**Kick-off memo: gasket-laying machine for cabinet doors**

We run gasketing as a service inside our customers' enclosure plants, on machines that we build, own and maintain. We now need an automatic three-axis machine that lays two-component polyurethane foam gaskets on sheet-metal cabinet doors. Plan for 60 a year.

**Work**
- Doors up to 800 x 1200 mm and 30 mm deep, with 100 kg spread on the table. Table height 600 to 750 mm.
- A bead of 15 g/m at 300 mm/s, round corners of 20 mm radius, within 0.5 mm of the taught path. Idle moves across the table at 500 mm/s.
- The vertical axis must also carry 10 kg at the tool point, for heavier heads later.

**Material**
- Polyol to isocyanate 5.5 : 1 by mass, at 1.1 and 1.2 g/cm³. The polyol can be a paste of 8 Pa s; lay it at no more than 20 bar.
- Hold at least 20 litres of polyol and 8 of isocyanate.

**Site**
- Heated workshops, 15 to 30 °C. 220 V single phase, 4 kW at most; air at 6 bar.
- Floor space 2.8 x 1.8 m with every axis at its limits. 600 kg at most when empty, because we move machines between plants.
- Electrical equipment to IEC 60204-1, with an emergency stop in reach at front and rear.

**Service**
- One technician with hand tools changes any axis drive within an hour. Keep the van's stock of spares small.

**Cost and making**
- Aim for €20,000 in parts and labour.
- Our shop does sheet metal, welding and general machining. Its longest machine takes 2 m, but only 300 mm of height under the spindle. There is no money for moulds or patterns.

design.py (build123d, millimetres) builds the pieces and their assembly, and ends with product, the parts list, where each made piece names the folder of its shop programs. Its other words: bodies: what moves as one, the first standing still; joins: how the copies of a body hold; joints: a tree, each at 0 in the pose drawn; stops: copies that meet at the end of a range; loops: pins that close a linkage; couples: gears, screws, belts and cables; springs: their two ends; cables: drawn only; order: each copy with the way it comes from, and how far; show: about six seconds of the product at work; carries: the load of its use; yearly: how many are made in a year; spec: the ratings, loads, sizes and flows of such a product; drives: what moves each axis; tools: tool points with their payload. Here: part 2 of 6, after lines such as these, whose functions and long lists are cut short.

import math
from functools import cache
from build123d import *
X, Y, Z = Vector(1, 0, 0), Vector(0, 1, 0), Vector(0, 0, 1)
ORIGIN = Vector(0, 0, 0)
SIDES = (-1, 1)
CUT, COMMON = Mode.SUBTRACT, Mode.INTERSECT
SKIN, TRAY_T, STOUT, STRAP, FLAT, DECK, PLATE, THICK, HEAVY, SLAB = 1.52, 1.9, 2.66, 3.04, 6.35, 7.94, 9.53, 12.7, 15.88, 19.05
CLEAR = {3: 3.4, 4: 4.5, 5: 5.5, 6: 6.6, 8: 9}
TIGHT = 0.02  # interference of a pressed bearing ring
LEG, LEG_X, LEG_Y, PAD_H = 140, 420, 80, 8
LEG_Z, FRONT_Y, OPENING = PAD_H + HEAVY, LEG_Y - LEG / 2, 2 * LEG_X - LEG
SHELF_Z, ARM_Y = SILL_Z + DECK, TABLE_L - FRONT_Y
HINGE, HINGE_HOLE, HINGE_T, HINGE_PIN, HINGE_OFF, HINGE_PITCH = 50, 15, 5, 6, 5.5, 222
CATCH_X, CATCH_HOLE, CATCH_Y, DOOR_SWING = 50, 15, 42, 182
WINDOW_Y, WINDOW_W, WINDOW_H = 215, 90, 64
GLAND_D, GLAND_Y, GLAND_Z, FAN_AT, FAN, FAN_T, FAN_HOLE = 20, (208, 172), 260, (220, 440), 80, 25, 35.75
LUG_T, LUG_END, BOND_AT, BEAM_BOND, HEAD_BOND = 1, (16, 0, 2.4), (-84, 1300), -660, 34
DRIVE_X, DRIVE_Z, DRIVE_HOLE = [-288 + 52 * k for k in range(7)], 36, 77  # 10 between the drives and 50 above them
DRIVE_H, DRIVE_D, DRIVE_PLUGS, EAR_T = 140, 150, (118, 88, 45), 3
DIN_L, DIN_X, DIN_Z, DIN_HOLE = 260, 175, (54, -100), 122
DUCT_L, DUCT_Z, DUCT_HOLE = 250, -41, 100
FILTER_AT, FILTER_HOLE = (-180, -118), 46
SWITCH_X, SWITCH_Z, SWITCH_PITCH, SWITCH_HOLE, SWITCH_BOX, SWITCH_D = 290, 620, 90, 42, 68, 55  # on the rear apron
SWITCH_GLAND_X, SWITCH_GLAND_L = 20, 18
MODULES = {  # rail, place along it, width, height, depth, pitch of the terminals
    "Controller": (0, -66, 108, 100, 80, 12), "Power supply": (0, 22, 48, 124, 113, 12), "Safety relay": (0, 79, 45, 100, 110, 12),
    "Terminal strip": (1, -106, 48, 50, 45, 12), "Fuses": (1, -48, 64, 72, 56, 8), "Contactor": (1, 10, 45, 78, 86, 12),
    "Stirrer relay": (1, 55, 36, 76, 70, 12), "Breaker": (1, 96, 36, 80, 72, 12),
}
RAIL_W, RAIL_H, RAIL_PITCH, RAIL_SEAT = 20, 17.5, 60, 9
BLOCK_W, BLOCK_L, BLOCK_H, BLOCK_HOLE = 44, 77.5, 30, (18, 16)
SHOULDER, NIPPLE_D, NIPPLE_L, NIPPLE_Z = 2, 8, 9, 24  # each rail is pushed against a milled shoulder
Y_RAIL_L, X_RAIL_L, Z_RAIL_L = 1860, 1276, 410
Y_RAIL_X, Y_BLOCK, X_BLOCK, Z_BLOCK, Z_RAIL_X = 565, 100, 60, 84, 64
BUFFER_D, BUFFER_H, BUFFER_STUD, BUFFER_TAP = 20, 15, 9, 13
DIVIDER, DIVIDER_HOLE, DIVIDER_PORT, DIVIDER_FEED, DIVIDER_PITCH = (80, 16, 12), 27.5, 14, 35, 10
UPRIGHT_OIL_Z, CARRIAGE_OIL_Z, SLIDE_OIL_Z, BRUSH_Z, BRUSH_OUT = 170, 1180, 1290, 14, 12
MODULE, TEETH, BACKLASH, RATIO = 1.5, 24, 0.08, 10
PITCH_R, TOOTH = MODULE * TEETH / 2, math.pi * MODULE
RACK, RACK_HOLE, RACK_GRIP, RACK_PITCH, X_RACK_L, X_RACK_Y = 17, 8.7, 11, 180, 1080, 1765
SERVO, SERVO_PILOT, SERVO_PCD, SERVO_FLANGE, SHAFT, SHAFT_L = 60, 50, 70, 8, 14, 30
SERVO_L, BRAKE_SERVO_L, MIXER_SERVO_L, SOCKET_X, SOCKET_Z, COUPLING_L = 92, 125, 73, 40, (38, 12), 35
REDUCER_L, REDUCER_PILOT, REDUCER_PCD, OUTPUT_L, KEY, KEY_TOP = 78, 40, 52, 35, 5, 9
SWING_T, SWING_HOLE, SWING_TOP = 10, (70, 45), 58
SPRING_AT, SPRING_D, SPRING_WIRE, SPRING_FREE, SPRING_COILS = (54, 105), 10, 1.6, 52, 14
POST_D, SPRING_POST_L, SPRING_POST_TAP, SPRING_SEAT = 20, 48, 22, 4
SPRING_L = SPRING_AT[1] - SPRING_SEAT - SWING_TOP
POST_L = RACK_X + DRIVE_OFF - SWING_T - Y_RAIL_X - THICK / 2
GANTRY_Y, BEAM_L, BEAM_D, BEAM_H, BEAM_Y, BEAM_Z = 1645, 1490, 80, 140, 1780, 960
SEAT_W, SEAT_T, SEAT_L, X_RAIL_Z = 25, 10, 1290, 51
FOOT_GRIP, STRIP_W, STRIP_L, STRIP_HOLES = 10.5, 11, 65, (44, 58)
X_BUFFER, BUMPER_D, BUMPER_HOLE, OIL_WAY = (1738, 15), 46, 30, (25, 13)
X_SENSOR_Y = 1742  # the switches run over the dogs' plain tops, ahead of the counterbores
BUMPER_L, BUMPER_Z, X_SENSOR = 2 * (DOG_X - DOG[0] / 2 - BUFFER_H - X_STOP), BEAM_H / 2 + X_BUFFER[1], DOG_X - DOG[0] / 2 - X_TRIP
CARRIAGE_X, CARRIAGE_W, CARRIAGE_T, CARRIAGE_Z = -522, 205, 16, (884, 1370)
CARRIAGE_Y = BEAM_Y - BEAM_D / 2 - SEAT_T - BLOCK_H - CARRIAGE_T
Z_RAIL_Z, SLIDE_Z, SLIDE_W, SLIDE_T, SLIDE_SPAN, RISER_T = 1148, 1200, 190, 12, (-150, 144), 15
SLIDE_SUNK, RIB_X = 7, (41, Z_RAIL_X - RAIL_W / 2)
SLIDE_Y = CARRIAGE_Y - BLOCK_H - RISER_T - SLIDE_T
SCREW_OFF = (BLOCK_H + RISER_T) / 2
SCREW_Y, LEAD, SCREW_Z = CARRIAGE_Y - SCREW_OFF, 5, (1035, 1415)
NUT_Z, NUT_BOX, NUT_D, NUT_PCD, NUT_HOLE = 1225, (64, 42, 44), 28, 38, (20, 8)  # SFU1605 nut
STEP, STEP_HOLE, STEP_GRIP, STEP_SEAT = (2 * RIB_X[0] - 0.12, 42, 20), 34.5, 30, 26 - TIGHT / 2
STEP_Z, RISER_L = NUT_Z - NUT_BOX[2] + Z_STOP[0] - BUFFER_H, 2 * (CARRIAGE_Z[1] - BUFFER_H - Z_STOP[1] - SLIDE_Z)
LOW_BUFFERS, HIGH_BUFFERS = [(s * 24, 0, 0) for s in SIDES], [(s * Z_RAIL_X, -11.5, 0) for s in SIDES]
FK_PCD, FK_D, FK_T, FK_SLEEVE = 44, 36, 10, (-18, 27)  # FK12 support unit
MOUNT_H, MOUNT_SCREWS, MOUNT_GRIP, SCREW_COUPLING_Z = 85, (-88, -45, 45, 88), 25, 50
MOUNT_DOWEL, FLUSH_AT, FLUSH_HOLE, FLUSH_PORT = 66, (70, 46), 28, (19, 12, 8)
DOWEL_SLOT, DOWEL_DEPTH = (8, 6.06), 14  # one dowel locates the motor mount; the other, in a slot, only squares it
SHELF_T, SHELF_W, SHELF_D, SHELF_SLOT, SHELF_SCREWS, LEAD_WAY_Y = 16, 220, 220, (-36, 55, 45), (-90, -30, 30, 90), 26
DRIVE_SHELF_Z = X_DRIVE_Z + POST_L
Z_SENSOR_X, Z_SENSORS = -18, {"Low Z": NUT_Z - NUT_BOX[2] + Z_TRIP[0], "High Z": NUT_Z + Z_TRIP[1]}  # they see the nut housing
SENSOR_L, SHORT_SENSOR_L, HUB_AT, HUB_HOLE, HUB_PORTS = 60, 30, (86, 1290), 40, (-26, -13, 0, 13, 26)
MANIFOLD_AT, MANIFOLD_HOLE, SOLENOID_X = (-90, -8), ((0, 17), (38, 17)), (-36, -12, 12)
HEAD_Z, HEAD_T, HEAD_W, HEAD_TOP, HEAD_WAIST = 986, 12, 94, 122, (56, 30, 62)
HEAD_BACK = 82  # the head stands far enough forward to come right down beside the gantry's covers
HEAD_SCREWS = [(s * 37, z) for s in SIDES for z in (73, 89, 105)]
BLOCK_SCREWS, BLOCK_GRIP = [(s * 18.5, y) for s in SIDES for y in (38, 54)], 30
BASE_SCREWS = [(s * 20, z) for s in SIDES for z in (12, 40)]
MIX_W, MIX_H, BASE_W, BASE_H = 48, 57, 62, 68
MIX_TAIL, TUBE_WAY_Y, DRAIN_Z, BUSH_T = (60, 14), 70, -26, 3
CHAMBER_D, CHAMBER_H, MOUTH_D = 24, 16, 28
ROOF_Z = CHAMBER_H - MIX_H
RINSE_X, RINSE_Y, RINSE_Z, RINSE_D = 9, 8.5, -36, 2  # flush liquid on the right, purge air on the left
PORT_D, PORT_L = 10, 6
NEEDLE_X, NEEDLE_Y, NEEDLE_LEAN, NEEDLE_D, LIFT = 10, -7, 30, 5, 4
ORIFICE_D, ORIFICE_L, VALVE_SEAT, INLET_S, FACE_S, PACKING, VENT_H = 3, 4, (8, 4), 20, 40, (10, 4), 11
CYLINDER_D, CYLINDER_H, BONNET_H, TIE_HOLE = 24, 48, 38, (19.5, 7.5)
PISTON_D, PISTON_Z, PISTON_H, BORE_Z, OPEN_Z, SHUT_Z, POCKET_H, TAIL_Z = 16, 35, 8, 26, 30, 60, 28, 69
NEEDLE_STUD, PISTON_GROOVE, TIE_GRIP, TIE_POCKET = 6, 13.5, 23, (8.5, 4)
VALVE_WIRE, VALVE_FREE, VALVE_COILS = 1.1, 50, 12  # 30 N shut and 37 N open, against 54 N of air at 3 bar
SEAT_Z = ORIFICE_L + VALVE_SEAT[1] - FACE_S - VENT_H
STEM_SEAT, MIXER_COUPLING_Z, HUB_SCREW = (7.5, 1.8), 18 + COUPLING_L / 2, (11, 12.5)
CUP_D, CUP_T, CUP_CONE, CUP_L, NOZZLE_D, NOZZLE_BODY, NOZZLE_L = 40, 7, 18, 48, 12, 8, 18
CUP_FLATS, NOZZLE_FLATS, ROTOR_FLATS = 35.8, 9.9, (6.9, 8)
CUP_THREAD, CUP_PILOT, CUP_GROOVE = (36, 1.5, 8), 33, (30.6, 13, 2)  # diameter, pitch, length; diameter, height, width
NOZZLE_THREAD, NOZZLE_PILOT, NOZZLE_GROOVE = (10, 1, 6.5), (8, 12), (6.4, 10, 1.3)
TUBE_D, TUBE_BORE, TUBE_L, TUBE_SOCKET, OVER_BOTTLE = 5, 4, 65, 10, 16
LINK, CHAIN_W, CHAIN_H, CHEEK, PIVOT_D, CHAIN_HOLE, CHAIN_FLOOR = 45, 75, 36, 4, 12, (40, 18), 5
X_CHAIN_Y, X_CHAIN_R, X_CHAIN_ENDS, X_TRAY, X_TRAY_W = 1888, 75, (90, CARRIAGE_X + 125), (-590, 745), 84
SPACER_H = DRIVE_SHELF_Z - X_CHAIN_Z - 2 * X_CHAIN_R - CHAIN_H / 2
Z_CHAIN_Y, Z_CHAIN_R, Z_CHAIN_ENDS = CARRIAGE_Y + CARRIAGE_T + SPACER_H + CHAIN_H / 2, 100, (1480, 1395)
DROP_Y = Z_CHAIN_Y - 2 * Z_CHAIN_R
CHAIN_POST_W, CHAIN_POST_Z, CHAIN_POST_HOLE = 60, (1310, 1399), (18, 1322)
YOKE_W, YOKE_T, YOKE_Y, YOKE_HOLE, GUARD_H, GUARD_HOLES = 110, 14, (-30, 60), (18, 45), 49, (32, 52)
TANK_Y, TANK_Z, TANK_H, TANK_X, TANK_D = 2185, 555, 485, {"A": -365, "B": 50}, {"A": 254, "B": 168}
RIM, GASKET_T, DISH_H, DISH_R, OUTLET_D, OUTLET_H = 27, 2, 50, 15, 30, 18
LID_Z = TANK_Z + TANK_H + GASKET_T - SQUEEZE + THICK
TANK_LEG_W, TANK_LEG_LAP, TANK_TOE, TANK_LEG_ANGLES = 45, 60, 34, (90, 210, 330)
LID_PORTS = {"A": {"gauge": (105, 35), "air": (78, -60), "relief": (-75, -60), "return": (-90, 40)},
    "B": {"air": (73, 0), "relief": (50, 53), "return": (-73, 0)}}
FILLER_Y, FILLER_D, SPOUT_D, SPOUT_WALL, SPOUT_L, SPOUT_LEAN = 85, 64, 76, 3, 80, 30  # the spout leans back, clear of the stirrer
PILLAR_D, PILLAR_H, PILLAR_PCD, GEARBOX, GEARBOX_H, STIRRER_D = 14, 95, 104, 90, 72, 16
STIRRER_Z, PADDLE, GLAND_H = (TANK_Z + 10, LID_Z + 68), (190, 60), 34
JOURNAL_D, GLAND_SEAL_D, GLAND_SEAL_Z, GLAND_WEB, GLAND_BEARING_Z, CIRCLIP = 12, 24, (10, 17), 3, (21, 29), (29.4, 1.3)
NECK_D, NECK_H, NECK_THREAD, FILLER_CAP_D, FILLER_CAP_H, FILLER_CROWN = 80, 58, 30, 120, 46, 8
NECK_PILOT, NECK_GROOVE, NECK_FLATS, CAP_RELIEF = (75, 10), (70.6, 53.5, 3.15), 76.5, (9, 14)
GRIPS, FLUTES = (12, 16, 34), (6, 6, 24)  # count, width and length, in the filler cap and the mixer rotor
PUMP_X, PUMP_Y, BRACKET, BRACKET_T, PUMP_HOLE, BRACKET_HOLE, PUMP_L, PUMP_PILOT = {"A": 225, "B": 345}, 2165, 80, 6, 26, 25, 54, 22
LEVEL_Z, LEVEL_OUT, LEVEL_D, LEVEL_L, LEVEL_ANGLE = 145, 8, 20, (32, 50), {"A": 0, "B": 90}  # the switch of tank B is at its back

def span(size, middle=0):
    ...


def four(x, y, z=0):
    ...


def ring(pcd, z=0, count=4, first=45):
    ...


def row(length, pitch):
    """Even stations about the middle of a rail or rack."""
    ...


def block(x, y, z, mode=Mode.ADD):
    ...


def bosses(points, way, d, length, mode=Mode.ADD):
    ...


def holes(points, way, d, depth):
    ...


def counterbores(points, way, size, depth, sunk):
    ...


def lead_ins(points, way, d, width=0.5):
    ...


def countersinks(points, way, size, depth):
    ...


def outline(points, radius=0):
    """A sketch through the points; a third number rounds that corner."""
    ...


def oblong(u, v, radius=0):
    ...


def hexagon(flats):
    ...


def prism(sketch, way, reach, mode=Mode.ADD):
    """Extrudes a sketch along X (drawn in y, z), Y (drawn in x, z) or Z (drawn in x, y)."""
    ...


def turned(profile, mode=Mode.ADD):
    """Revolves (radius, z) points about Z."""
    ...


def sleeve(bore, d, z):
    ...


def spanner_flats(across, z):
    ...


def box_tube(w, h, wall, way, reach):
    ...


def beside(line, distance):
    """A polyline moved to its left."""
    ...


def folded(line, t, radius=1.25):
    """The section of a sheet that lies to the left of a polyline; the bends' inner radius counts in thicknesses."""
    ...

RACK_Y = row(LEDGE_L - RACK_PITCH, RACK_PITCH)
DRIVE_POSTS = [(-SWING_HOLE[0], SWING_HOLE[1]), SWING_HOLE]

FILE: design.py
def make_spring_post():
    with BuildPart() as piece:
        bosses([ORIGIN], Z, POST_D, SPRING_POST_L)
        holes([ORIGIN], Z, 8, SPRING_POST_TAP)
        holes([(0, -POST_D / 2, POST_L + SWING_T / 2)], Y, SPRING_D + 0.5, POST_D / 2 - SPRING_SEAT)
    return piece.part


def make_mesh_spring():
    with BuildPart() as piece:
        sleeve(SPRING_D - 2 * SPRING_WIRE, SPRING_D, (0, SPRING_L))
    return piece.part


# ---------------------------------------------------------------- carriage and slide

X_BLOCK_SCREWS = [(a + x, b + z) for a, b, _ in four(X_BLOCK, X_RAIL_Z) for x, z, _ in four(*BLOCK_HOLE)]
RISER_SCREWS = [(x, s * Z_BLOCK + z) for s in SIDES for z, x, _ in four(*BLOCK_HOLE)]
SLIDE_SCREWS = [(s * Z_RAIL_X + x, z) for s in SIDES for x, z in RISER_SCREWS]
NUT_SCREWS = [(x, z - NUT_BOX[2] + 14) for x, z, _ in four(*NUT_HOLE)]
BUMPER_SCREWS = [(s * BUMPER_HOLE, BUMPER_Z) for s in SIDES]


def oil_way(z):
    prism(oblong(span(OIL_WAY[0]), span(2 * OIL_WAY[1]), 7), Z, z, CUT)


def make_carriage_plate():
    """It lies face up; the origin is level with the middle of the beam. The rails lie against its ribs, and the screw's foot between them."""
    with BuildPart() as piece:
        low, top = (z - BEAM_Z for z in CARRIAGE_Z)
        block(span(CARRIAGE_W), (low, top), (-CARRIAGE_T, 0))
        for s in SIDES:
            block([s * x for x in RIB_X], (low, top), (0, SHOULDER))
        counterbores([(*p, SHOULDER) for p in X_BLOCK_SCREWS], -Z, 5, CARRIAGE_T + SHOULDER, CARRIAGE_T + SHOULDER - FOOT_GRIP)
        counterbores([(x, DRIVE_SHELF_Z + SHELF_T / 2 - BEAM_Z) for x in SHELF_SCREWS] + BUMPER_SCREWS, -Z, 6, CARRIAGE_T, 7)
        holes([(s * Z_RAIL_X, Z_RAIL_Z + z - BEAM_Z) for s in SIDES for z in row(Z_RAIL_L, RAIL_PITCH)], -Z, 5, CARRIAGE_T)
        holes([(s * STEP_HOLE, STEP_Z - STEP[2] / 2 - BEAM_Z) for s in SIDES], -Z, 5, CARRIAGE_T)
        holes([(HUB_AT[0], HUB_AT[1] + s * HUB_HOLE - BEAM_Z) for s in SIDES], -Z, 4, CARRIAGE_T)
        holes([(s * DIVIDER_HOLE, CARRIAGE_OIL_Z - BEAM_Z) for s in SIDES], -Z, 4, CARRIAGE_T)
        holes([(Z_SENSOR_X, z - BEAM_Z) for z in Z_SENSORS.values()], -Z, 8, CARRIAGE_T)
        holes([(BOND_AT[0], BOND_AT[1] - BEAM_Z)], -Z, 5, CARRIAGE_T)
        holes([(x, top, -CARRIAGE_T / 2) for x in MOUNT_SCREWS], -Y, 6, 21)
        holes([(s * MOUNT_DOWEL, top, -CARRIAGE_T / 2) for s in SIDES], -Y, 6, 14)
    return piece.part


def make_bumper_bar():
    """Its ends meet the X buffers; the oil lines pass through the notch."""
    with BuildPart() as piece:
        prism(oblong(span(BUMPER_L), (0, BUMPER_D), 2), Z, span(BUFFER_D))
        oil_way(span(BUFFER_D))
        holes([(s * BUMPER_HOLE, 0, 0) for s in SIDES], Y, 6, 21)
    return piece.part


def make_drive_shelf():
    with BuildPart() as piece:
        front = CARRIAGE_Y + CARRIAGE_T
        left, right, depth = SHELF_SLOT
        half = SHELF_W / 2
        prism(outline([(-half, 0), (half, 0), (half, SHELF_D, 4), (right, SHELF_D, 4), (right, depth, 10), (left, depth, 10), (left, SHELF_D, 4),
            (-half, SHELF_D, 4)]), Z, (0, SHELF_T))
        oil_way((0, SHELF_T))
        holes([(Z_SENSOR_X, LEAD_WAY_Y)], Z, 9, SHELF_T)
        holes([(-x, X_RACK_Y + PITCH_R + y - front) for x, y in (*DRIVE_POSTS, SPRING_AT)], Z, CLEAR[8], SHELF_T)
        holes([(s * X_SENSOR, X_SENSOR_Y - front) for s in SIDES], Z, 8, SHELF_T)
        holes([(X_CHAIN_ENDS[1] - CHAIN_HOLE[0] - CARRIAGE_X, X_CHAIN_Y + s * CHAIN_HOLE[1] - front) for s in SIDES], Z, 5, SHELF_T)
        holes([(x, 0, SHELF_T / 2) for x in SHELF_SCREWS], Y, 6, 21)
    return piece.part


def make_chain_spacer():
    with BuildPart() as piece:
        block(span(30), span(56), (-SPACER_H, 0))
        holes([(0, s * CHAIN_HOLE[1]) for s in SIDES], -Z, CLEAR[5], SPACER_H)
    return piece.part


def servo_seat(z):
    """The face for a 60-frame servo: 50 pilot, four M5 on a 70 circle."""
    holes([Z * z], -Z, SERVO_PILOT, 4)
    lead_ins([Z * z], -Z, SERVO_PILOT)
    holes(ring(SERVO_PCD, z), -Z, 5, 13)


def make_motor_mount():
    """The origin is on the ball screw's axis."""
    with BuildPart() as piece:
        back = SCREW_OFF + CARRIAGE_T
        prism(oblong(span(CARRIAGE_W), (-SERVO / 2 - 2, back), 3), Z, (0, MOUNT_H))
        holes([ORIGIN], Z, FK_D, 20)
        holes([Z * 20], Z, FK_D + 2, MOUNT_H)
        lead_ins([ORIGIN], Z, FK_D)
        holes(ring(FK_PCD), Z, 4, 13)
        servo_seat(MOUNT_H)
        counterbores([(x, back - CARRIAGE_T / 2, MOUNT_H) for x in MOUNT_SCREWS], -Z, 6, MOUNT_H, MOUNT_H - MOUNT_GRIP)
        holes([(-MOUNT_DOWEL, back - CARRIAGE_T / 2)], Z, 6, DOWEL_DEPTH)
        with BuildSketch():
            with Locations((MOUNT_DOWEL, back - CARRIAGE_T / 2)):
                SlotOverall(*DOWEL_SLOT)
        extrude(amount=DOWEL_DEPTH, mode=CUT)
        holes(HIGH_BUFFERS, Z, 8, BUFFER_TAP)
        holes([(FLUSH_AT[0], -SERVO / 2 - 2, FLUSH_AT[1] + s * FLUSH_HOLE) for s in SIDES], Y, 4, 11)
        holes([(MANIFOLD_AT[0] + x, MANIFOLD_AT[1] + y, MOUNT_H) for x, y in MANIFOLD_HOLE], -Z, 4, 15)
        holes([(s * CHAIN_HOLE[1], back, Z_CHAIN_ENDS[0] - CHAIN_HOLE[0] - CARRIAGE_Z[1]) for s in SIDES], -Y, 5, 17)
        holes([(HUB_SCREW[0], -SERVO / 2 - 2, SCREW_COUPLING_Z + s * HUB_SCREW[1]) for s in SIDES], Y, CLEAR[6], SERVO / 2)  # a key reaches each hub of the coupling
    return piece.part


def make_screw_foot():
    with BuildPart() as piece:
        block(span(STEP[0]), (SCREW_OFF - STEP[1], SCREW_OFF), (-STEP[2], 0))
        holes([ORIGIN], -Z, STEP_SEAT, 9)  # seat of a 6000 bearing
        lead_ins([ORIGIN], -Z, STEP_SEAT)
        holes([ORIGIN], -Z, 22, STEP[2])
        holes(LOW_BUFFERS, -Z, 8, BUFFER_TAP)
        counterbores([(s * STEP_HOLE, SCREW_OFF - STEP[1], -STEP[2] / 2) for s in SIDES], Y, 5, STEP[1], STEP[1] - STEP_GRIP)
    return piece.part


def make_nut_housing():
    """Its screws are tightened last, with the nut run down to the screw's foot, so that it lines itself up."""
    with BuildPart() as piece:
        block(span(NUT_BOX[0]), (-SCREW_OFF, NUT_BOX[1] - SCREW_OFF), (-NUT_BOX[2], 0))
        holes([ORIGIN], -Z, NUT_D, NUT_BOX[2])
        lead_ins([ORIGIN], -Z, NUT_D)
        holes(ring(NUT_PCD), -Z, 5, 14)
        holes([(x, -SCREW_OFF, z) for x, z in NUT_SCREWS], Y, 5, 14)
    return piece.part


def make_riser():
    with BuildPart() as piece:
        block(span(BLOCK_W), span(RISER_L), (0, RISER_T))
        holes(RISER_SCREWS, Z, CLEAR[5], RISER_T)
    return piece.part


def make_slide():
    """It lies face up; the origin is midway between the four blocks."""
    with BuildPart() as piece:
        prism(oblong(span(SLIDE_W), SLIDE_SPAN, 3), Z, (-SLIDE_T, 0))
        counterbores(SLIDE_SCREWS, -Z, 5, SLIDE_T, SLIDE_SUNK)
        counterbores([(x, z + NUT_Z - SLIDE_Z) for x, z in NUT_SCREWS], -Z, 5, SLIDE_T, 5.5)
        holes([(x, z + HEAD_Z - SLIDE_Z) for x, z in HEAD_SCREWS], -Z, 5, SLIDE_T)
        holes([(s * CHAIN_POST_HOLE[0], CHAIN_POST_HOLE[1] - SLIDE_Z) for s in SIDES], -Z, 6, SLIDE_T)
        holes([(s * DIVIDER_HOLE, SLIDE_OIL_Z - SLIDE_Z) for s in SIDES], -Z, 4, SLIDE_T)
        holes([(DIVIDER_FEED, SLIDE_OIL_Z + 2 * DIVIDER_PORT - SLIDE_Z)], -Z, 10, SLIDE_T)
    return piece.part


POST_BACK = SLIDE_Y - DROP_Y


def make_chain_post():
    """The origin is on the chain's centre line, at the top of the post."""
    with BuildPart() as piece:
        low, top = CHAIN_POST_Z
        block(span(CHAIN_POST_W), (CHAIN_H / 2, POST_BACK), (low - top, 0))
        counterbores([(s * CHAIN_POST_HOLE[0], CHAIN_H / 2, CHAIN_POST_HOLE[1] - top) for s in SIDES], Y, 6, POST_BACK,
            POST_BACK - CHAIN_H / 2 - STEP_GRIP)
        holes([(s * CHAIN_HOLE[1], CHAIN_H / 2, Z_CHAIN_ENDS[1] - CHAIN_HOLE[0] - top) for s in SIDES], Y, 5, 16)
        holes([(s * YOKE_HOLE[0], YOKE_HOLE[1]) for s in SIDES], -Z, 5, 16)
    return piece.part


def make_chain_yoke():
    with BuildPart() as piece:
        prism(oblong(span(YOKE_W), YOKE_Y, 2), Z, (0, YOKE_T))
        prism(oblong(span(CHAIN_W + 10), span(CHAIN_H + 10), 7), Z, (0, YOKE_T), CUT)
        holes([(s * YOKE_HOLE[0], YOKE_HOLE[1]) for s in SIDES], Z, CLEAR[5], YOKE_T)
        for s in SIDES:
            holes([(s * YOKE_W / 2, y, YOKE_T / 2) for y in GUARD_HOLES], X * -s, 4, 12)
    return piece.part


def make_chain_guard():
    with BuildPart() as piece:
        half = YOKE_W / 2 + SKIN
        prism(folded([(-half, YOKE_Y[1]), (-half, YOKE_Y[0]), (half, YOKE_Y[0]), (half, YOKE_Y[1])], SKIN), Z, (0, YOKE_T + GUARD_H))
        block(span(2 * half), (YOKE_Y[0], YOKE_Y[0] + 8), (0, YOKE_T + 0.5), CUT)
        holes([(-half, y, YOKE_T / 2) for y in GUARD_HOLES], X, CLEAR[4], 2 * half)
    return piece.part


# ---------------------------------------------------------------- mixing head

NEEDLES = [Vector(s * NEEDLE_X, 0) for s in SIDES]
NEEDLE_WAY = Z.rotate(Axis.X, NEEDLE_LEAN)
VALVES = Plane((0, NEEDLE_Y, ROOF_Z), x_dir=X, z_dir=NEEDLE_WAY)


def on_needles(s, points=NEEDLES):
    """Points of the valves' cross-section, at s along the needles."""
    return [VALVES.from_local_coords(Vector(p) + Z * s) for p in points]


FACE_LOW, FACE_HIGH = on_needles(FACE_S, [Y * (-CYLINDER_D / 2), Y * (CYLINDER_D / 2)])
RIDGE_Y = FACE_HIGH.Y - FACE_HIGH.Z / math.tan(math.radians(NEEDLE_LEAN))
INLETS = on_needles(INLET_S, [X * (s * MIX_W / 2) for s in SIDES])


def make_head_plate():
    """Its waist passes inside the uprights at either end of the beam."""
    with BuildPart() as piece:
        waist, low, high = HEAD_WAIST
        edge = [(HEAD_W / 2, HEAD_TOP, 3), (HEAD_W / 2, high, 3), (waist / 2, low, 10), (waist / 2, 0, 3)]
        prism(outline(edge + [(-x, y, r) for x, y, r in edge[::-1]]), Z, (0, HEAD_T))
        holes(HEAD_SCREWS, Z, CLEAR[5], HEAD_T)
        counterbores(BASE_SCREWS, Z, 5, HEAD_T, 5.5)
    return piece.part


def make_mixing_block():
    """Both needles seat just above the chamber's roof, which the flush liquid and the purge air sweep."""
    with BuildPart() as piece:
        tail, thick = MIX_TAIL
        prism(outline([(FACE_LOW.Y, -MIX_H), (FACE_LOW.Y, FACE_LOW.Z), (RIDGE_Y, 0), (tail, 0), (tail, -thick), (MIX_W / 2, -thick, 10),
            (MIX_W / 2, -MIX_H)]), X, span(MIX_W))
        bottom, (thread, pitch, length) = [Z * -MIX_H], CUP_THREAD
        holes(bottom, Z, thread, length + 2.5)
        lead_ins([Z * (length + 2.5 - MIX_H)], Z, CUP_PILOT)
        holes(bottom, Z, CUP_PILOT, CHAMBER_H)
        holes(bottom, Z, 16, CHAMBER_H + BUSH_T + 7)  # seat of the throttle bush and an 8 x 16 x 7 rotary seal
        holes(bottom, Z, 9, MIX_H)
        holes([ORIGIN], -Z, 22, 2)  # the lower 608 bearing is the pilot of the motor base
        holes([ORIGIN], -Z, 17, 8)
        holes([(-MIX_W / 2, 0, DRAIN_Z)], X, 3.4, MIX_W / 2)  # drain; a pin through it holds the shaft while the rotor is undone
        holes(on_needles(FACE_S), -NEEDLE_WAY, *PACKING)
        holes(on_needles(FACE_S), -NEEDLE_WAY, VALVE_SEAT[0], FACE_S - ORIFICE_L)
        holes(on_needles(FACE_S), -NEEDLE_WAY, ORIFICE_D, FACE_S + 2)
        holes(on_needles(FACE_S, four(*TIE_HOLE)), -NEEDLE_WAY, 4, 11)
        for s, mouth in zip(SIDES, INLETS):
            holes([mouth], X * -s, PORT_D, PORT_L + 2.5)
            holes([mouth], X * -s, 5.5, MIX_W / 2 - NEEDLE_X)
        rinse = [(s * RINSE_X, MIX_W / 2, RINSE_Z) for s in SIDES]
        holes(rinse, -Y, 5, 7)
        holes(rinse, -Y, RINSE_D + 0.5, MIX_W / 2 - RINSE_Y + 1.5)
        holes([(s * RINSE_X, RINSE_Y, ROOF_Z) for s in SIDES], Z, RINSE_D, RINSE_Z - ROOF_Z)
        holes(BLOCK_SCREWS, -Z, 5, thick)
    return piece.part


def make_valve_seat():
    """A wear piece, pressed in."""
    with BuildPart() as piece:
        r, high = (VALVE_SEAT[0] + 2 * TIGHT) / 2, VALVE_SEAT[1]
        turned([(ORIFICE_D / 2, 0), (r - 0.3, 0), (r, 0.3), (r, high), (ORIFICE_D / 2, high)])
        lead_ins([Z * high], -Z, ORIFICE_D, (NEEDLE_D - ORIFICE_D) / 2)
    return piece.part


def make_throttle_bush():
    """It lies flush in the chamber's roof and keeps the mix from the seal."""
    with BuildPart() as piece:
        sleeve(8.1, 16 + 2 * TIGHT, (0, BUSH_T))
    return piece.part


def make_vent_plate():
    """It holds the packings down; what passes one shows at its own weep hole and never reaches the cylinder."""
    with BuildPart() as piece:
        prism(oblong(span(MIX_W), span(CYLINDER_D), 1.5), Z, (0, VENT_H))
        holes(NEEDLES, Z, NEEDLE_D + 0.2, VENT_H)
        holes([(p.X, -CYLINDER_D / 2, VENT_H / 2) for p in NEEDLES], Y, 6, CYLINDER_D)
        holes(four(*TIE_HOLE), Z, CLEAR[4], VENT_H)
    return piece.part


def make_motor_base():
    with BuildPart() as piece:
        chin = (BASE_W / 2 + RIDGE_Y) / math.tan(math.radians(NEEDLE_LEAN))
        prism(outline([(RIDGE_Y, 0), (HEAD_BACK, 0), (HEAD_BACK, BASE_H), (-BASE_W / 2, BASE_H), (-BASE_W / 2, chin)]), X, span(BASE_W))
        counterbores([(*p, BASE_H) for p in BLOCK_SCREWS], -Z, 5, BASE_H, BASE_H - BLOCK_GRIP)
        holes([Y * TUBE_WAY_Y], Z, 14, BASE_H)
        holes([ORIGIN], Z, 22, 12)  # seat of two 608 bearings
        lead_ins([ORIGIN], Z, 22)
        holes([ORIGIN], Z, 18, BASE_H)
        holes([Z * BASE_H], -Z, 34, BASE_H - 16)
        servo_seat(BASE_H)
        holes([(BASE_W / 2, HUB_SCREW[0], MIXER_COUPLING_Z + s * HUB_SCREW[1]) for s in SIDES], -X, CLEAR[6], BASE_W / 2)  # a key reaches each hub of the coupling
        holes([(-BASE_W / 2, 0, HEAD_BOND)], X, 5, 11.5)
        holes([(x, HEAD_BACK, z) for x, z in BASE_SCREWS], -Y, 5, 14)
    return piece.part


def make_valve_cylinder():
    with BuildPart() as piece:
        bores = [(p.X, 0, CYLINDER_H) for p in NEEDLES]
        prism(oblong(span(MIX_W), span(CYLINDER_D), 1.5), Z, (0, CYLINDER_H))
        holes(bores, -Z, PISTON_D, CYLINDER_H - BORE_Z)
        lead_ins(bores, -Z, PISTON_D)
        holes(bores, -Z, NEEDLE_D + 0.1, CYLINDER_H)
        holes([(p.X, 0) for p in NEEDLES], Z, *STEM_SEAT)  # the air has a stem seal of its own
        holes(four(*TIE_HOLE), Z, CLEAR[4], CYLINDER_H)
        for s in SIDES:
            holes([(s * MIX_W / 2, 0, OPEN_Z)], X * -s, 5, MIX_W / 2 - NEEDLE_X)
    return piece.part


def make_valve_bonnet():
    with BuildPart() as piece:
        bores = [(p.X, 0) for p in NEEDLES]
        prism(oblong(span(MIX_W), span(CYLINDER_D), 1.5), Z, (0, BONNET_H))
        holes(bores, Z, PISTON_D + 2.5, 0.8)  # O-ring seats
        holes(bores, Z, 11, POCKET_H)
        holes(bores, Z, 5, BONNET_H)
        for x, y, _ in four(MIX_W / 2, CYLINDER_D / 2):  # corner pockets for the heads of the tie screws
            prism(oblong(span(2 * TIE_POCKET[0], x), span(2 * TIE_POCKET[0], y), TIE_POCKET[1]), Z, (TIE_GRIP, BONNET_H), CUT)
        holes(four(*TIE_HOLE), Z, CLEAR[4], TIE_GRIP)
        holes([(p.X, -CYLINDER_D / 2, SHUT_Z - CYLINDER_H) for p in NEEDLES], Y, 5, CYLINDER_D / 2)
    return piece.part


def make_needle():
    with BuildPart() as piece:
        stem, top = NEEDLE_D / 2, PISTON_Z + NEEDLE_STUD
        tip = [(0, SEAT_Z - 1.5), (stem - 1.5, SEAT_Z - 1.5), (stem, SEAT_Z)]
        turned([*tip, (stem, PISTON_Z), (1.1, PISTON_Z), (1.1, PISTON_Z + 1.5), (1.5, PISTON_Z + 1.5), (1.5, top - 0.4), (1.1, top), (0, top)])
    return piece.part


def make_piston():
    with BuildPart() as piece:
        r = PISTON_D / 2 - 0.05
        groove = [(r, 3), (PISTON_GROOVE / 2, 3), (PISTON_GROOVE / 2, 5), (r, 5)]
        turned([(0, 0), (r - 0.5, 0), (r, 0.5), *groove, (r, PISTON_H), (3.5, PISTON_H), (3.5, TAIL_Z - PISTON_Z - 0.5), (3, TAIL_Z - PISTON_Z),
            (0, TAIL_Z - PISTON_Z)])
        holes([ORIGIN], Z, 3, NEEDLE_STUD + 3)
    return piece.part


VALVE_SPRING_L = CYLINDER_H + POCKET_H - PISTON_Z - PISTON_H


def make_valve_spring():
    with BuildPart() as piece:
        sleeve(SPRING_D - 2 * VALVE_WIRE, SPRING_D, (0, VALVE_SPRING_L))
    return piece.part


ROTOR_Z, ROTOR_L = ROOF_Z - 1, 49


def make_mixer_shaft():
    with BuildPart() as piece:
        thread = [(0, ROTOR_Z - 10), (2.3, ROTOR_Z - 10), (3, ROTOR_Z - 9.3), (3, ROTOR_Z - 2), (2.3, ROTOR_Z - 2), (2.3, ROTOR_Z)]
        turned([*thread, (3.6, ROTOR_Z), (4, ROTOR_Z + 0.8), (4, -5), (5.5, -5), (5.5, -2), (4, -2), (4, 32.5), (3.5, 33), (0, 33)])
        holes([(-4, 0, DRAIN_Z)], X, 3.2, 8)
    return piece.part


def make_shaft_spacer():
    with BuildPart() as piece:
        sleeve(8.2, 11, (0, 6))
    return piece.part


def make_mixer_rotor():
    """Rings and flutes leave studs that shear the two liquids together."""
    with BuildPart() as piece:
        r = CHAMBER_D / 2 - 1
        rings = [p for z in (-3, -9) for p in ((r, z), (r - 3, z), (r - 3, z - 3), (r, z - 3))]
        turned([(0, 0), (r, 0), *rings, (r, 1 - CHAMBER_H), (4, 1 - CHAMBER_H - CUP_CONE), (4, 2 - ROTOR_L), (2, -ROTOR_L), (0, -ROTOR_L)])
        spanner_flats(ROTOR_FLATS[0], (-ROTOR_L, ROTOR_FLATS[1] - ROTOR_L))
        holes([ORIGIN], -Z, 6, 15)
        holes(ring(2 * r, 0, FLUTES[0], 0), -Z, *FLUTES[1:])
    return piece.part


def grooved(r, groove):
    """The profile of an O-ring's groove in a spigot of radius r, going up."""
    floor, (low, high) = groove[0] / 2, span(groove[2], groove[1])
    return [(r, low), (floor, low), (floor, high), (r, high)]


def make_mixing_cup():
    """It is the whole chamber, and screws out with its O-ring to be soaked."""
    with BuildPart() as piece:
        r, length, pilot = CUP_THREAD[0] / 2, CUP_THREAD[2], CUP_PILOT / 2 - 0.03
        outside = [(6, -CUP_L), (7.5, 3 - CUP_L), (7.5, -CUP_CONE - 3), (14, -CUP_T), (CUP_D / 2, -CUP_T), (CUP_D / 2, 0)]
        spigot = [(r - 1.2, 0), (r - 1.2, 2.5), (r, 2.5), (r, length - 1), (r - 1, length), (pilot, length), *grooved(pilot, CUP_GROOVE),
            (pilot, CHAMBER_H - 0.5), (pilot - 0.5, CHAMBER_H)]
        neck, floor = NOZZLE_PILOT[0] / 2, NOZZLE_PILOT[1] - CUP_L
        inside = [(MOUTH_D / 2, CHAMBER_H), (CHAMBER_D / 2, CHAMBER_H - 4), (CHAMBER_D / 2, 0), (5, -CUP_CONE), (5, floor), (neck, floor), (neck, -CUP_L)]
        turned(outside + spigot + inside)
        spanner_flats(CUP_FLATS, (-CUP_T, 0))
        holes([Z * -CUP_L], Z, NOZZLE_THREAD[0], NOZZLE_THREAD[2] + 1.5)
        lead_ins([Z * (NOZZLE_THREAD[2] + 1.5 - CUP_L)], Z, NOZZLE_PILOT[0])
    return piece.part


def make_nozzle():
    """The O-ring on its spigot keeps the mix out of the thread."""
    with BuildPart() as piece:
        bore, socket, floor = TUBE_BORE / 2, TUBE_D / 2 + 0.05, TUBE_SOCKET - NOZZLE_L
        r, length, pilot, top = NOZZLE_THREAD[0] / 2, NOZZLE_THREAD[2], NOZZLE_PILOT[0] / 2 - 0.03, NOZZLE_PILOT[1]
        spigot = [(r - 0.7, 0), (r - 0.7, 2), (r, 2), (r, length - 0.7), (r - 0.7, length), (pilot, length), *grooved(pilot, NOZZLE_GROOVE), (pilot, top)]
        turned([(bore, floor), (socket, floor), (socket, -NOZZLE_L), (3.5, -NOZZLE_L), (4.5, -NOZZLE_BODY), (NOZZLE_D / 2, -NOZZLE_BODY),
            (NOZZLE_D / 2, 0), *spigot, (bore, top)])
        spanner_flats(NOZZLE_FLATS, (-NOZZLE_BODY, -1))
    return piece.part


def make_nozzle_tube():
    """A wear piece: in a crash it bends before the cup or the work does."""
    with BuildPart() as piece:
        sleeve(TUBE_BORE, TUBE_D, (0, TUBE_L))
    return piece.part


# ---------------------------------------------------------------- tanks and metering

def lid_screws(tank, z=0):
    return ring(TANK_D[tank] + RIM + 1, z, 6, {"A": 0, "B": 30}[tank])


def tank_shell(tank):
    with BuildPart() as piece:
        sleeve(TANK_D[tank] - 2 * TRAY_T, TANK_D[tank], (0, TANK_H))
        holes([Z * LEVEL_Z], X, OUTLET_D + 0.2, TANK_D[tank] / 2)
    return piece.part

def dish_line(tank):
    """The inside of a tank's bottom, from the outlet to the rim."""
    r = TANK_D[tank] / 2 - TRAY_T
    return [(9, TRAY_T - DISH_H), (25, TRAY_T - DISH_H), (r, -18), (r, 0)]


def tank_bottom(tank):
    with BuildPart() as piece:
        inside, outside = dish_line(tank), beside(dish_line(tank), -TRAY_T)
        bends = (0, DISH_R, DISH_R, 0)
        turned([(*p, r) for p, r in zip(inside, bends)] + [(*p, r and r + TRAY_T) for p, r in zip(outside, bends)][::-1])
    return piece.part


def tank_ring(tank, bore, t, hole):
    with BuildPart() as piece:
        sleeve(bore, TANK_D[tank] + 2 * RIM, (-t, 0))
        holes(lid_screws(tank), -Z, hole, t)
    return piece.part


def make_shell_a():
    return tank_shell("A")


def make_shell_b():
    return tank_shell("B")


def make_bottom_a():
    return tank_bottom("A")


def make_bottom_b():
    return tank_bottom("B")


def make_flange_a():
    return tank_ring("A", TANK_D["A"] + 0.2, THICK, 8)


def make_flange_b():
    return tank_ring("B", TANK_D["B"] + 0.2, THICK, 8)


def make_gasket_a():
    return tank_ring("A", TANK_D["A"] - 2 * TRAY_T, GASKET_T, CLEAR[8])


def make_gasket_b():
    return tank_ring("B", TANK_D["B"] - 2 * TRAY_T, GASKET_T, CLEAR[8])


def make_lid_a():
    with BuildPart() as piece:
        add(tank_ring("A", GLAND_SEAL_D + 3, THICK, CLEAR[8]))  # the stirrer's seal goes in through the middle
        holes(LID_PORTS["A"].values(), -Z, PORT_D, THICK)
        holes([(0, FILLER_Y)], -Z, FILLER_D, THICK)
    return piece.part


def make_lid_b():
    with BuildPart() as piece:
        add(tank_ring("B", FILLER_D, THICK, CLEAR[8]))
        holes(LID_PORTS["B"].values(), -Z, PORT_D, THICK)
    return piece.part


def make_tank_outlet():
    with BuildPart() as piece:
        sleeve(16, OUTLET_D, (-OUTLET_H, 0))
    return piece.part


def make_tank_leg():
    with BuildPart() as piece:
        prism(folded([(0, TANK_Z + TANK_LEG_LAP - SHELF_Z), (0, 0), (TANK_TOE + 15, 0)], FLAT, 2), Y, span(TANK_LEG_W))
        holes([(TANK_TOE, 0)], Z, CLEAR[8], FLAT)
    return piece.part


def make_filler_neck():
    """Two turns of the cap free the O-ring; air that is left then escapes down the flats, while seven turns still hold the cap."""
    with BuildPart() as piece:
        r, start, end, pilot = NECK_D / 2, NECK_H - NECK_THREAD, NECK_H - NECK_PILOT[1], NECK_PILOT[0] / 2 - 0.05
        turned([(FILLER_D / 2, 0), (SPOUT_D / 2, 0), (SPOUT_D / 2, start), (r, start + 2), (r, end - 1.5), (r - 1.5, end), (pilot, end),
            *grooved(pilot, NECK_GROOVE), (pilot, NECK_H - 1), (pilot - 1, NECK_H), (FILLER_D / 2, NECK_H)])
        spanner_flats(NECK_FLATS, (start, NECK_H))
    return piece.part


def make_filler_cap():
    """The origin is the face that stops on the neck; the O-ring seals in its bore; the thread is M80 x 2."""
    with BuildPart() as piece:
        r, neck, rim, bore = FILLER_CAP_D / 2, NECK_D / 2, FILLER_CROWN - FILLER_CAP_H, NECK_PILOT[0] / 2
        high, low = (-z for z in CAP_RELIEF)
        inside = [(r - 9, rim), (r - 9, -NECK_THREAD), (neck, -NECK_THREAD), (neck, low), (neck + 0.5, low), (neck + 0.5, high), (bore + 0.6, high),
            (bore, high + 1.5), (bore, 0), (0, 0)]
        turned([(0, FILLER_CROWN), (r - 3, FILLER_CROWN), (r, FILLER_CROWN - 3), (r, rim + 3), (r - 3, rim), *inside])
        holes(ring(FILLER_CAP_D + 8, FILLER_CROWN, GRIPS[0], 0), -Z, *GRIPS[1:])
    return piece.part


def make_filler_spout():
    with BuildPart() as piece:
        sleeve(SPOUT_D - 2 * SPOUT_WALL, SPOUT_D, (-SPOUT_D, SPOUT_L))
        split(bisect_by=Plane(ORIGIN, z_dir=Z.rotate(Axis.X, SPOUT_LEAN)))
    return piece.part


def make_pillar():
    with BuildPart() as piece:
        bosses([ORIGIN], Z, PILLAR_D, PILLAR_H)
        holes([Z * PILLAR_H], -Z, 6, 16)
    return piece.part


def make_stirrer_plate():
    with BuildPart() as piece:
        prism(oblong(span(GEARBOX + 10), span(GEARBOX + 10), 8), Z, (0, PLATE))
        holes([ORIGIN], Z, 36.5, PLATE)
        holes(ring(PILLAR_PCD), Z, CLEAR[6], PLATE)
    return piece.part


def make_stirrer_gland():
    """The tank's pressure seats a 16 x 24 x 7 lip seal against the web; above the web lie a 6001 bearing and a DIN 472 circlip."""
    with BuildPart() as piece:
        seat, bore, (floor, top), (groove, wide) = (28 - TIGHT) / 2, STIRRER_D / 2 + 0.5, GLAND_BEARING_Z, CIRCLIP
        seal, under, over = GLAND_SEAL_D / 2, GLAND_SEAL_Z[1], GLAND_SEAL_Z[1] + GLAND_WEB
        turned([(seal + 0.5, 0), (20, 0), (20, GLAND_H), (seat + 0.5, GLAND_H), (seat, GLAND_H - 0.5), (seat, top + wide), (groove / 2, top + wide),
            (groove / 2, top), (seat, top), (seat, floor), (seal, floor), (seal, over), (bore, over), (bore, under), (seal, under), (seal, 1.5)])
    return piece.part


STIRRER_L, STIRRER_SHOULDER = STIRRER_Z[1] - STIRRER_Z[0], LID_Z + GLAND_BEARING_Z[0] - STIRRER_Z[0]


def make_stirrer_shaft():
    """The thin end passes the seal untouched, a cone opens the lip, and the shoulder stops on the bearing."""
    with BuildPart() as piece:
        r, journal = STIRRER_D / 2, JOURNAL_D / 2
        turned([(0, 0), (r, 0), (r, STIRRER_SHOULDER - 2.5), (r - 0.9, STIRRER_SHOULDER), (journal, STIRRER_SHOULDER), (journal, STIRRER_L - 1),
            (journal - 1, STIRRER_L), (0, STIRRER_L)])
    return piece.part


def make_paddle():
    with BuildPart() as piece:
        prism(oblong(span(PADDLE[0]), (0, PADDLE[1]), 12), Z, (0, STRAP))
        holes([(s * PADDLE[0] * 0.3, PADDLE[1] / 2) for s in SIDES], Z, 30, STRAP)
    return piece.part


def make_pump_bracket():
    with BuildPart() as piece:
        box_tube(BRACKET, BRACKET, BRACKET_T, X, span(BRACKET))
        half = BRACKET / 2
        holes([Z * -half], Z, REDUCER_PILOT, BRACKET_T)
        holes(ring(REDUCER_PCD, -half), Z, CLEAR[5], BRACKET_T)
        holes(ring(REDUCER_PCD, half), -Z, 9, BRACKET_T)
        holes([Z * half], -Z, PUMP_PILOT, BRACKET_T)
        holes(ring(2 * PUMP_HOLE, half, 4, 0), -Z, 6, BRACKET_T)
        holes([(s * BRACKET_HOLE, -half, 0) for s in SIDES], Y, 6, BRACKET_T)
    return piece.part


# ---------------------------------------------------------------- standard parts

STANDARDS = {"Screw": "ISO4762", "Button screw": "ISO7380", "Sunk screw": "ISO10642", "Set screw": "ISO4026"}
CAP_HEADS = {3: (5.5, 2.5), 4: (7, 3), 5: (8.5, 4), 6: (10, 5), 8: (13, 6)}
BUTTON_HEADS = {3: (5.7, 2), 4: (7.6, 2.5), 5: (9.5, 3), 6: (10.5, 4), 8: (14, 5)}


def make_screw(name):
    kind, size = name.split(" M")
    d, length = map(int, size.split("x"))
    head, key = (CAP_HEADS if kind == "Screw" else BUTTON_HEADS)[d]
    r, h = d / 2, head / 2
    top = {
        "Screw": [(r, 0), (h, 0), (h, 0.9 * d), (h - 0.08 * d, d)],
        "Button screw": [(r, 0), (h, 0), (h, 0.08 * d), (0.9 * h, 0.22 * d), (0.41 * h, 0.55 * d)],
        "Sunk screw": [(r, -0.62 * d), (1.12 * d, 0)],
        "Set screw": [(r, 0)],
    }[kind]
    with BuildPart() as piece:
        turned([(0, -length), (r - 0.5, -length), (r, 0.5 - length), *top, (0, top[-1][1])])
        prism(hexagon(r if kind == "Set screw" else key), Z, (top[-1][1] - 0.45 * d, top[-1][1]), CUT)
    return piece.part


def make_nut(d, flats, height):
    with BuildPart() as piece:
        prism(hexagon(flats), Z, (0, height))
        holes([ORIGIN], Z, d, height)
    return piece.part


def make_lock_nut(d, flats, height, top):
    with BuildPart() as piece:
        add(make_nut(d, flats, height))
        turned([(d / 2, height), (0.47 * flats, height), (0.4 * flats, top), (d / 2, top)])
    return piece.part


def make_dowel(d, length):
    with BuildPart() as piece:
        bosses([ORIGIN], Z, d, length)
        chamfer(piece.edges().filter_by(GeomType.CIRCLE), 0.6)
    return piece.part


def make_ring(bore, d, width):
    with BuildPart() as piece:
        sleeve(bore, d, (0, width))
    return piece.part


def make_o_ring(bore, cord):
    with BuildPart() as piece:
        Torus((bore + cord) / 2, cord / 2)
    return piece.part


def make_circlip():
    with BuildPart() as piece:
        sleeve(24, CIRCLIP[0], (0, 1.2))
        block((0, CIRCLIP[0]), span(6), (0, 1.2), CUT)
    return piece.part


def make_lip_seal(bore, d):
    with BuildPart() as piece:
        turned([(bore / 2 - 0.15, 1), (bore / 2 + 1, 1), (bore / 2 + 1.5, 5), (d / 2 - 1.2, 5), (d / 2 - 1.2, 0), (d / 2, 0), (d / 2, 7),
            (bore / 2 + 0.5, 7), (bore / 2 - 0.15, 3)])
    return piece.part


def make_pressure_seal(bore, d, width):
    """A PTFE seal whose spring lies in a filled groove."""
    with BuildPart() as piece:
        r = bore / 2 - TIGHT
        turned([(r, 0), (d / 2 + TIGHT, 0), (d / 2 + TIGHT, width), (r + 0.3, width), (r, 1.5)])
    return piece.part


def make_gland():
    with BuildPart() as piece:
        r = GLAND_D / 2
        turned([(0, -8), (r, -8), (r, 0), (r - 0.4, 0), (r - 0.4, 6), (r + 3, 6), (r + 3, 21), (r - 0.4, 27), (0, 27)])
        prism(hexagon(24), Z, (0, 4))
        holes([Z * -8], Z, 12, 35)
    return piece.part


def make_levelling_foot():
    with BuildPart() as piece:
        prism(hexagon(80), Z, (0, PAD_H))
        bosses([Z * PAD_H], Z, 16, 45)
    return piece.part


def make_buffer():
    with BuildPart() as piece:
        bosses([ORIGIN], Z, BUFFER_D, BUFFER_H)
        bosses([ORIGIN], -Z, 8, BUFFER_STUD)
    return piece.part


def hinge_leaf(side, knuckles):
    """The pin is the z axis, and the leaf lies toward x = side."""
    prism(oblong(sorted((side * 6, side * HINGE / 2)), span(HINGE), 3), Y, (HINGE_OFF - HINGE_T, HINGE_OFF))
    for z in knuckles:
        bosses([Z * z[0]], Z, 11, z[1] - z[0])
        block((0, side * 9), (HINGE_OFF - HINGE_T, 5.4), z)
    countersinks([(side * HINGE_HOLE, HINGE_OFF - HINGE_T, s * HINGE_HOLE) for s in SIDES], Y, 5, HINGE_T)


def make_hinge_frame_leaf():
    with BuildPart() as piece:
        hinge_leaf(1, ((-HINGE / 2, -12), (12, HINGE / 2)))
        bosses([Z * -12], Z, HINGE_PIN, 24)
    return piece.part


def make_hinge_door_leaf():
    with BuildPart() as piece:
        hinge_leaf(-1, (span(23.8),))
        holes([Z * -12], Z, HINGE_PIN + 0.15, 24)
    return piece.part


def make_catch():
    with BuildPart() as piece:
        block(span(42), span(14), (0, 3))
        block(span(20), span(14), (0, 20))
        block(span(20), (FRONT_Y + SKIN - CATCH_Y, 0), (8, 20))
        holes([(s * CATCH_HOLE, 0) for s in SIDES], Z, CLEAR[4], 3)
    return piece.part


# ---------------------------------------------------------------- bought motion parts

def rail_section(play=0.0):
    half = [(RAIL_W / 2, 0), (RAIL_W / 2, 5), (7.5, 7.5), (7.5, 10.5), (RAIL_W / 2, 13), (RAIL_W / 2, 15.5), (8, RAIL_H)]
    return outline(beside(half + [(-y, z) for y, z in half[::-1]], -play))


def make_rail(length):
    with BuildPart() as piece:
        prism(rail_section(), X, span(length))
        counterbores([(x, 0, RAIL_H) for x in row(length, RAIL_PITCH)], -Z, 5, RAIL_H, RAIL_H - RAIL_SEAT)
    return piece.part


def make_guide_block():
    with BuildPart() as piece:
        block(span(50.5), span(BLOCK_W), (4.6, BLOCK_H))
        block(span(BLOCK_L), span(BLOCK_W - 1), (4.6, BLOCK_H - 1))
        bosses([(BLOCK_L / 2, 0, NIPPLE_Z)], X, NIPPLE_D, NIPPLE_L)
        prism(rail_section(0.03), X, span(BLOCK_L), CUT)
        holes(four(*BLOCK_HOLE, BLOCK_H), -Z, 5, 7)
    return piece.part


def make_rack(length):
    """The pitch line is the x axis, with a tooth gap at the origin; z = 0 is the mounting face."""
    slope, last = math.tan(math.radians(20)), int(length / 2 / TOOTH - 0.5)
    gap = [(-TOOTH / 4 - MODULE * slope, MODULE), (-TOOTH / 4 + 1.25 * MODULE * slope, -1.25 * MODULE)]
    teeth = [(k * TOOTH + x, y) for k in range(-last, last + 1) for x, y in gap + [(-x, y) for x, y in gap[::-1]]]
    with BuildPart() as piece:
        prism(outline([(-length / 2, MODULE - RACK), (-length / 2, MODULE), *teeth, (length / 2, MODULE), (length / 2, MODULE - RACK)]), Z, (0, RACK))
        counterbores([(x, -RACK_HOLE, RACK) for x in RACK_Y if abs(x) < length / 2], -Z, 5, RACK, RACK - RACK_GRIP)
    return piece.part


def make_servo(length):
    """The flange is z = 0; the power and encoder sockets stand toward +x."""
    with BuildPart() as piece:
        prism(oblong(span(SERVO), span(SERVO), 3), Z, (-length, 0))
        holes(four(SERVO / 2, SERVO / 2, -SERVO_FLANGE), -Z, 25, length)
        bosses([ORIGIN], Z, SERVO_PILOT - 0.04, 3)
        holes(ring(SERVO_PCD), -Z, CLEAR[5], SERVO_FLANGE)
        for z in SOCKET_Z:
            block((SERVO / 2, SOCKET_X), span(18), span(16, z - length))
        holes([Z * 3], -Z, SHAFT + 0.1, 15)
        holes([Z * -11.9], -Z, 30.1, 36.2)
    return piece.part


def make_servo_rotor():
    with BuildPart() as piece:
        turned([(0, -48), (15, -48), (15, -12), (SHAFT / 2, -12), (SHAFT / 2, SHAFT_L - 0.5), (SHAFT / 2 - 0.5, SHAFT_L), (0, SHAFT_L)])
    return piece.part


def make_reducer():
    with BuildPart() as piece:
        bosses([ORIGIN], -Z, SERVO - 1, REDUCER_L)
        prism(oblong(span(SERVO), span(SERVO), 3), Z, (-REDUCER_L, 24 - REDUCER_L))
        bosses([ORIGIN], Z, REDUCER_PILOT - 0.04, 3)
        holes(ring(REDUCER_PCD), -Z, 5, 12)
        holes(ring(SERVO_PCD, -REDUCER_L), Z, 5, 12)
        holes([Z * -REDUCER_L], Z, SERVO_PILOT, 4)
        turned([(0, 3), (7.05, 3), (7.05, -14.9), (20.05, -14.9), (20.05, -29.1), (12.05, -29.1), (12.05, -39.9), (15.05, -39.9), (15.05, -47.1),
            (12.05, -47.1), (12.05, -REDUCER_L), (0, -REDUCER_L)], CUT)
    return piece.part


def make_reducer_output():
    with BuildPart() as piece:
        turned([(0, -29), (20, -29), (20, -15), (SHAFT / 2, -15), (SHAFT / 2, OUTPUT_L - 0.5), (SHAFT / 2 - 0.5, OUTPUT_L), (0, OUTPUT_L)])
        block((0, KEY_TOP), span(KEY), (8, OUTPUT_L - 2))
    return piece.part


def make_reducer_input():
    with BuildPart() as piece:
        turned([(0, -29.5), (12, -29.5), (12, -40), (15, -40), (15, -47), (12, -47), (12, -72), (SHAFT / 2, -72), (SHAFT / 2, -46), (0, -46)])
    return piece.part


def make_coupling(bore):
    """The 14 bore, with its keyway, is at the top."""
    with BuildPart() as piece:
        sleeve(bore, 30, span(COUPLING_L))
        holes([ORIGIN], Z, SHAFT, COUPLING_L)
        block((0, KEY_TOP + 0.3), span(KEY), (0, COUPLING_L), CUT)
        for z in (-3, 3):
            turned([(12, z - 0.5), (15, z - 0.5), (15, z + 0.5), (12, z + 0.5)], CUT)
    return piece.part


def make_ball_screw():
    with BuildPart() as piece:
        top, step = SCREW_Z[1] - SCREW_Z[0], STEP_Z - 1 - SCREW_Z[0]
        neck = CARRIAGE_Z[1] + FK_SLEEVE[0] - SCREW_Z[0]
        turned([(0, 0), (4.5, 0), (5, 0.5), (5, step), (7, step), (7, step + 4), (8, step + 5), (8, neck), (6, neck), (6, top - 16), (5, top - 16),
            (5, top), (0, top)])
    return piece.part


def make_ball_nut():
    with BuildPart() as piece:
        turned([(8.05, -40), (NUT_D / 2 - 0.02, -40), (NUT_D / 2 - 0.02, 0), (24, 0), (24, 10), (8.05, 10)])
        block(span(50), span(39), (-40, 10), COMMON)
        holes(ring(NUT_PCD), Z, CLEAR[5], 10)
    return piece.part


def make_screw_support():
    with BuildPart() as piece:
        r = FK_D / 2 - 0.02
        turned([(9.55, -FK_T), (27, -FK_T), (27, 0), (r, 0), (r, 17), (9.55, 17), (9.55, 14.05), (12.05, 14.05), (12.05, -6.05), (9.55, -6.05)])
        block(span(44), span(44), (-FK_T, 17), COMMON)
        holes(ring(FK_PCD), -Z, CLEAR[4], FK_T)
    return piece.part


def make_support_sleeve():
    """The inner rings of the FK12, with their collars and lock nut."""
    with BuildPart() as piece:
        sleeve(12, 19, FK_SLEEVE)
        sleeve(12, 24, (-6, 14))
    return piece.part


def cheeks(pivot, reach, outer):
    """A pair of chain side plates, round about their pivot."""
    edge = CHAIN_W / 2
    y = (edge - CHEEK, edge) if outer else (edge - 2 * CHEEK - 0.8, edge - CHEEK - 0.2)
    for s in SIDES:
        bosses([(pivot, s * y[0], 0)], Y * s, CHAIN_H, y[1] - y[0])
        block((pivot, pivot + reach), (s * y[0], s * y[1]), span(CHAIN_H))
    holes([(pivot, -edge, 0)], Y, PIVOT_D + 0.2 * outer, CHAIN_W)


def make_chain_link():
    with BuildPart() as piece:
        cheeks(0, 26, True)
        cheeks(LINK, -26, False)
        for s in SIDES:
            block(span(7, LINK / 2), span(2, s * (CHAIN_W / 2 - CHEEK)), span(CHAIN_H))
            block((19, 38), span(CHAIN_W - 3 * CHEEK), (s * (CHAIN_H / 2 - CHAIN_FLOOR), s * CHAIN_H / 2))
    return piece.part


def make_chain_end(way):
    """The fixed end (-1) has inner plates, the moving end (1) outer ones."""
    with BuildPart() as piece:
        floor = CHAIN_FLOOR - CHAIN_H / 2
        cheeks(0, way * 55, way > 0)
        block((way * 24, way * 55), span(CHAIN_W - (CHEEK if way > 0 else 3 * CHEEK)), (-CHAIN_H / 2, floor))
        countersinks([(way * CHAIN_HOLE[0], s * CHAIN_HOLE[1], floor) for s in SIDES], -Z, 5, CHAIN_FLOOR)
    return piece.part


def make_chain_pivot():
    with BuildPart() as piece:
        bosses([ORIGIN], -Z, PIVOT_D, 2 * CHEEK + 0.8)
    return piece.part


# ---------------------------------------------------------------- bought electrics

def make_sensor(length):
    with BuildPart() as piece:
        bosses([ORIGIN], Z, 8, length)
    return piece.part


def eared_box(w, h, depth, hole, size=4):
    """A case with a screw ear at each end of y."""
    prism(oblong(span(w), span(h), 3), Z, (0, depth))
    prism(oblong(span(min(w, 30) - 2), span(2 * hole + 12), 3), Z, (0, EAR_T))
    holes([(0, s * hole) for s in SIDES], Z, CLEAR[size], EAR_T)


def make_sensor_hub():
    with BuildPart() as piece:
        eared_box(30, 70, 18, HUB_HOLE)
        bosses([(0, y, 18) for y in HUB_PORTS], Z, 10, 8)
    return piece.part


def make_servo_drive():
    with BuildPart() as piece:
        eared_box(42, DRIVE_H, DRIVE_D, DRIVE_HOLE)
        for z in DRIVE_PLUGS:
            block(span(14), (-DRIVE_H / 2 - EAR_T, 0), span(20, z))
        block(span(14), span(36, 20), (DRIVE_D, DRIVE_D + 8))
        for z in range(20, 90, 10):
            block(span(30), (DRIVE_H / 2 - 4, DRIVE_H / 2), span(4, z), CUT)
    return piece.part


def make_din_rail():
    """EN 60715 top-hat rail, 35 x 7.5."""
    with BuildPart() as piece:
        half = [(13.5, 0), (13.5, 6.5), (17.5, 6.5), (17.5, 7.5), (12.5, 7.5), (12.5, 1)]
        prism(outline(half + [(-y, z) for y, z in half[::-1]]), X, span(DIN_L))
        holes([(s * DIN_HOLE, 0) for s in SIDES], Z, CLEAR[4], 1)
    return piece.part


def make_module(name):
    _, _, w, h, depth, pitch = MODULES[name]
    with BuildPart() as piece:
        half = [(17.55, 7.5), (17.55, 6.45), (17, 6.45), (17.6, 3), (h / 2, 3), (h / 2, depth - 14), (h / 2 - 14, depth - 14), (h / 2 - 14, depth)]
        prism(outline(half + [(-y, z) for y, z in half[::-1]]), X, span(w))
        holes([(x, s * (h / 2 - 7), depth - 14) for x in row(w + 12, pitch) for s in SIDES], -Z, 5, 4)
    return piece.part


def make_duct():
    with BuildPart() as piece:
        block(span(DUCT_L), span(25), (0, 40))
        block(span(DUCT_L), span(22), (EAR_T, 40), CUT)
        with Locations(*((x, 0, 26) for x in row(DUCT_L, 20))):
            Box(8, 25, 28, mode=CUT)
        holes([(s * DUCT_HOLE, 0) for s in SIDES], Z, CLEAR[4], EAR_T)
    return piece.part


def make_mains_filter():
    with BuildPart() as piece:
        eared_box(46, 78, 36, FILTER_HOLE)
    return piece.part


def make_fan():
    with BuildPart() as piece:
        prism(oblong(span(FAN), span(FAN), 4), Z, (0, FAN_T))
        holes([ORIGIN], Z, FAN - 4, FAN_T)
        bosses([Z * 2], Z, 32, 21)
        with Locations(*(Location(Z * 12, (0, 0, a)) * Location(X * 26, (35, 0, 0)) for a in range(0, 360, 72))):
            Box(25, 18, 1.2)
        holes(four(FAN_HOLE, FAN_HOLE), Z, CLEAR[4], FAN_T)
    return piece.part


def make_earth_lug():
    with BuildPart() as piece:
        sleeve(5.3, 10, (0, LUG_T))
        block((4, LUG_END[0]), span(4), (0, LUG_T))
        bosses([LUG_END], -X, 4.6, 7)
    return piece.part


def make_grommet():
    """It lines the cable window in the cabinet's wall."""
    with BuildPart() as piece:
        for grow, reach, mode in ((0.6, (-2, 0), Mode.ADD), (0, (0, SKIN), Mode.ADD), (4, (SKIN, SKIN + 2), Mode.ADD), (-2, (-2, SKIN + 2), CUT)):
            prism(oblong(span(WINDOW_W + 2 * grow), span(WINDOW_H + 2 * grow), 10 + grow), X, reach, mode)
    return piece.part


def make_switch_box(glands):
    with BuildPart() as piece:
        eared_box(SWITCH_BOX, SWITCH_BOX, SWITCH_D, SWITCH_HOLE)
        bosses([(k * SWITCH_GLAND_X, -SWITCH_BOX / 2, SWITCH_D / 2) for k in glands], -Y, 22, SWITCH_GLAND_L)
    return piece.part


def make_stop_button():
    with BuildPart() as piece:
        turned([(0, 0), (14, 0), (14, 16), (20, 16), (20, 28, 6), (0, 28)])
    return piece.part
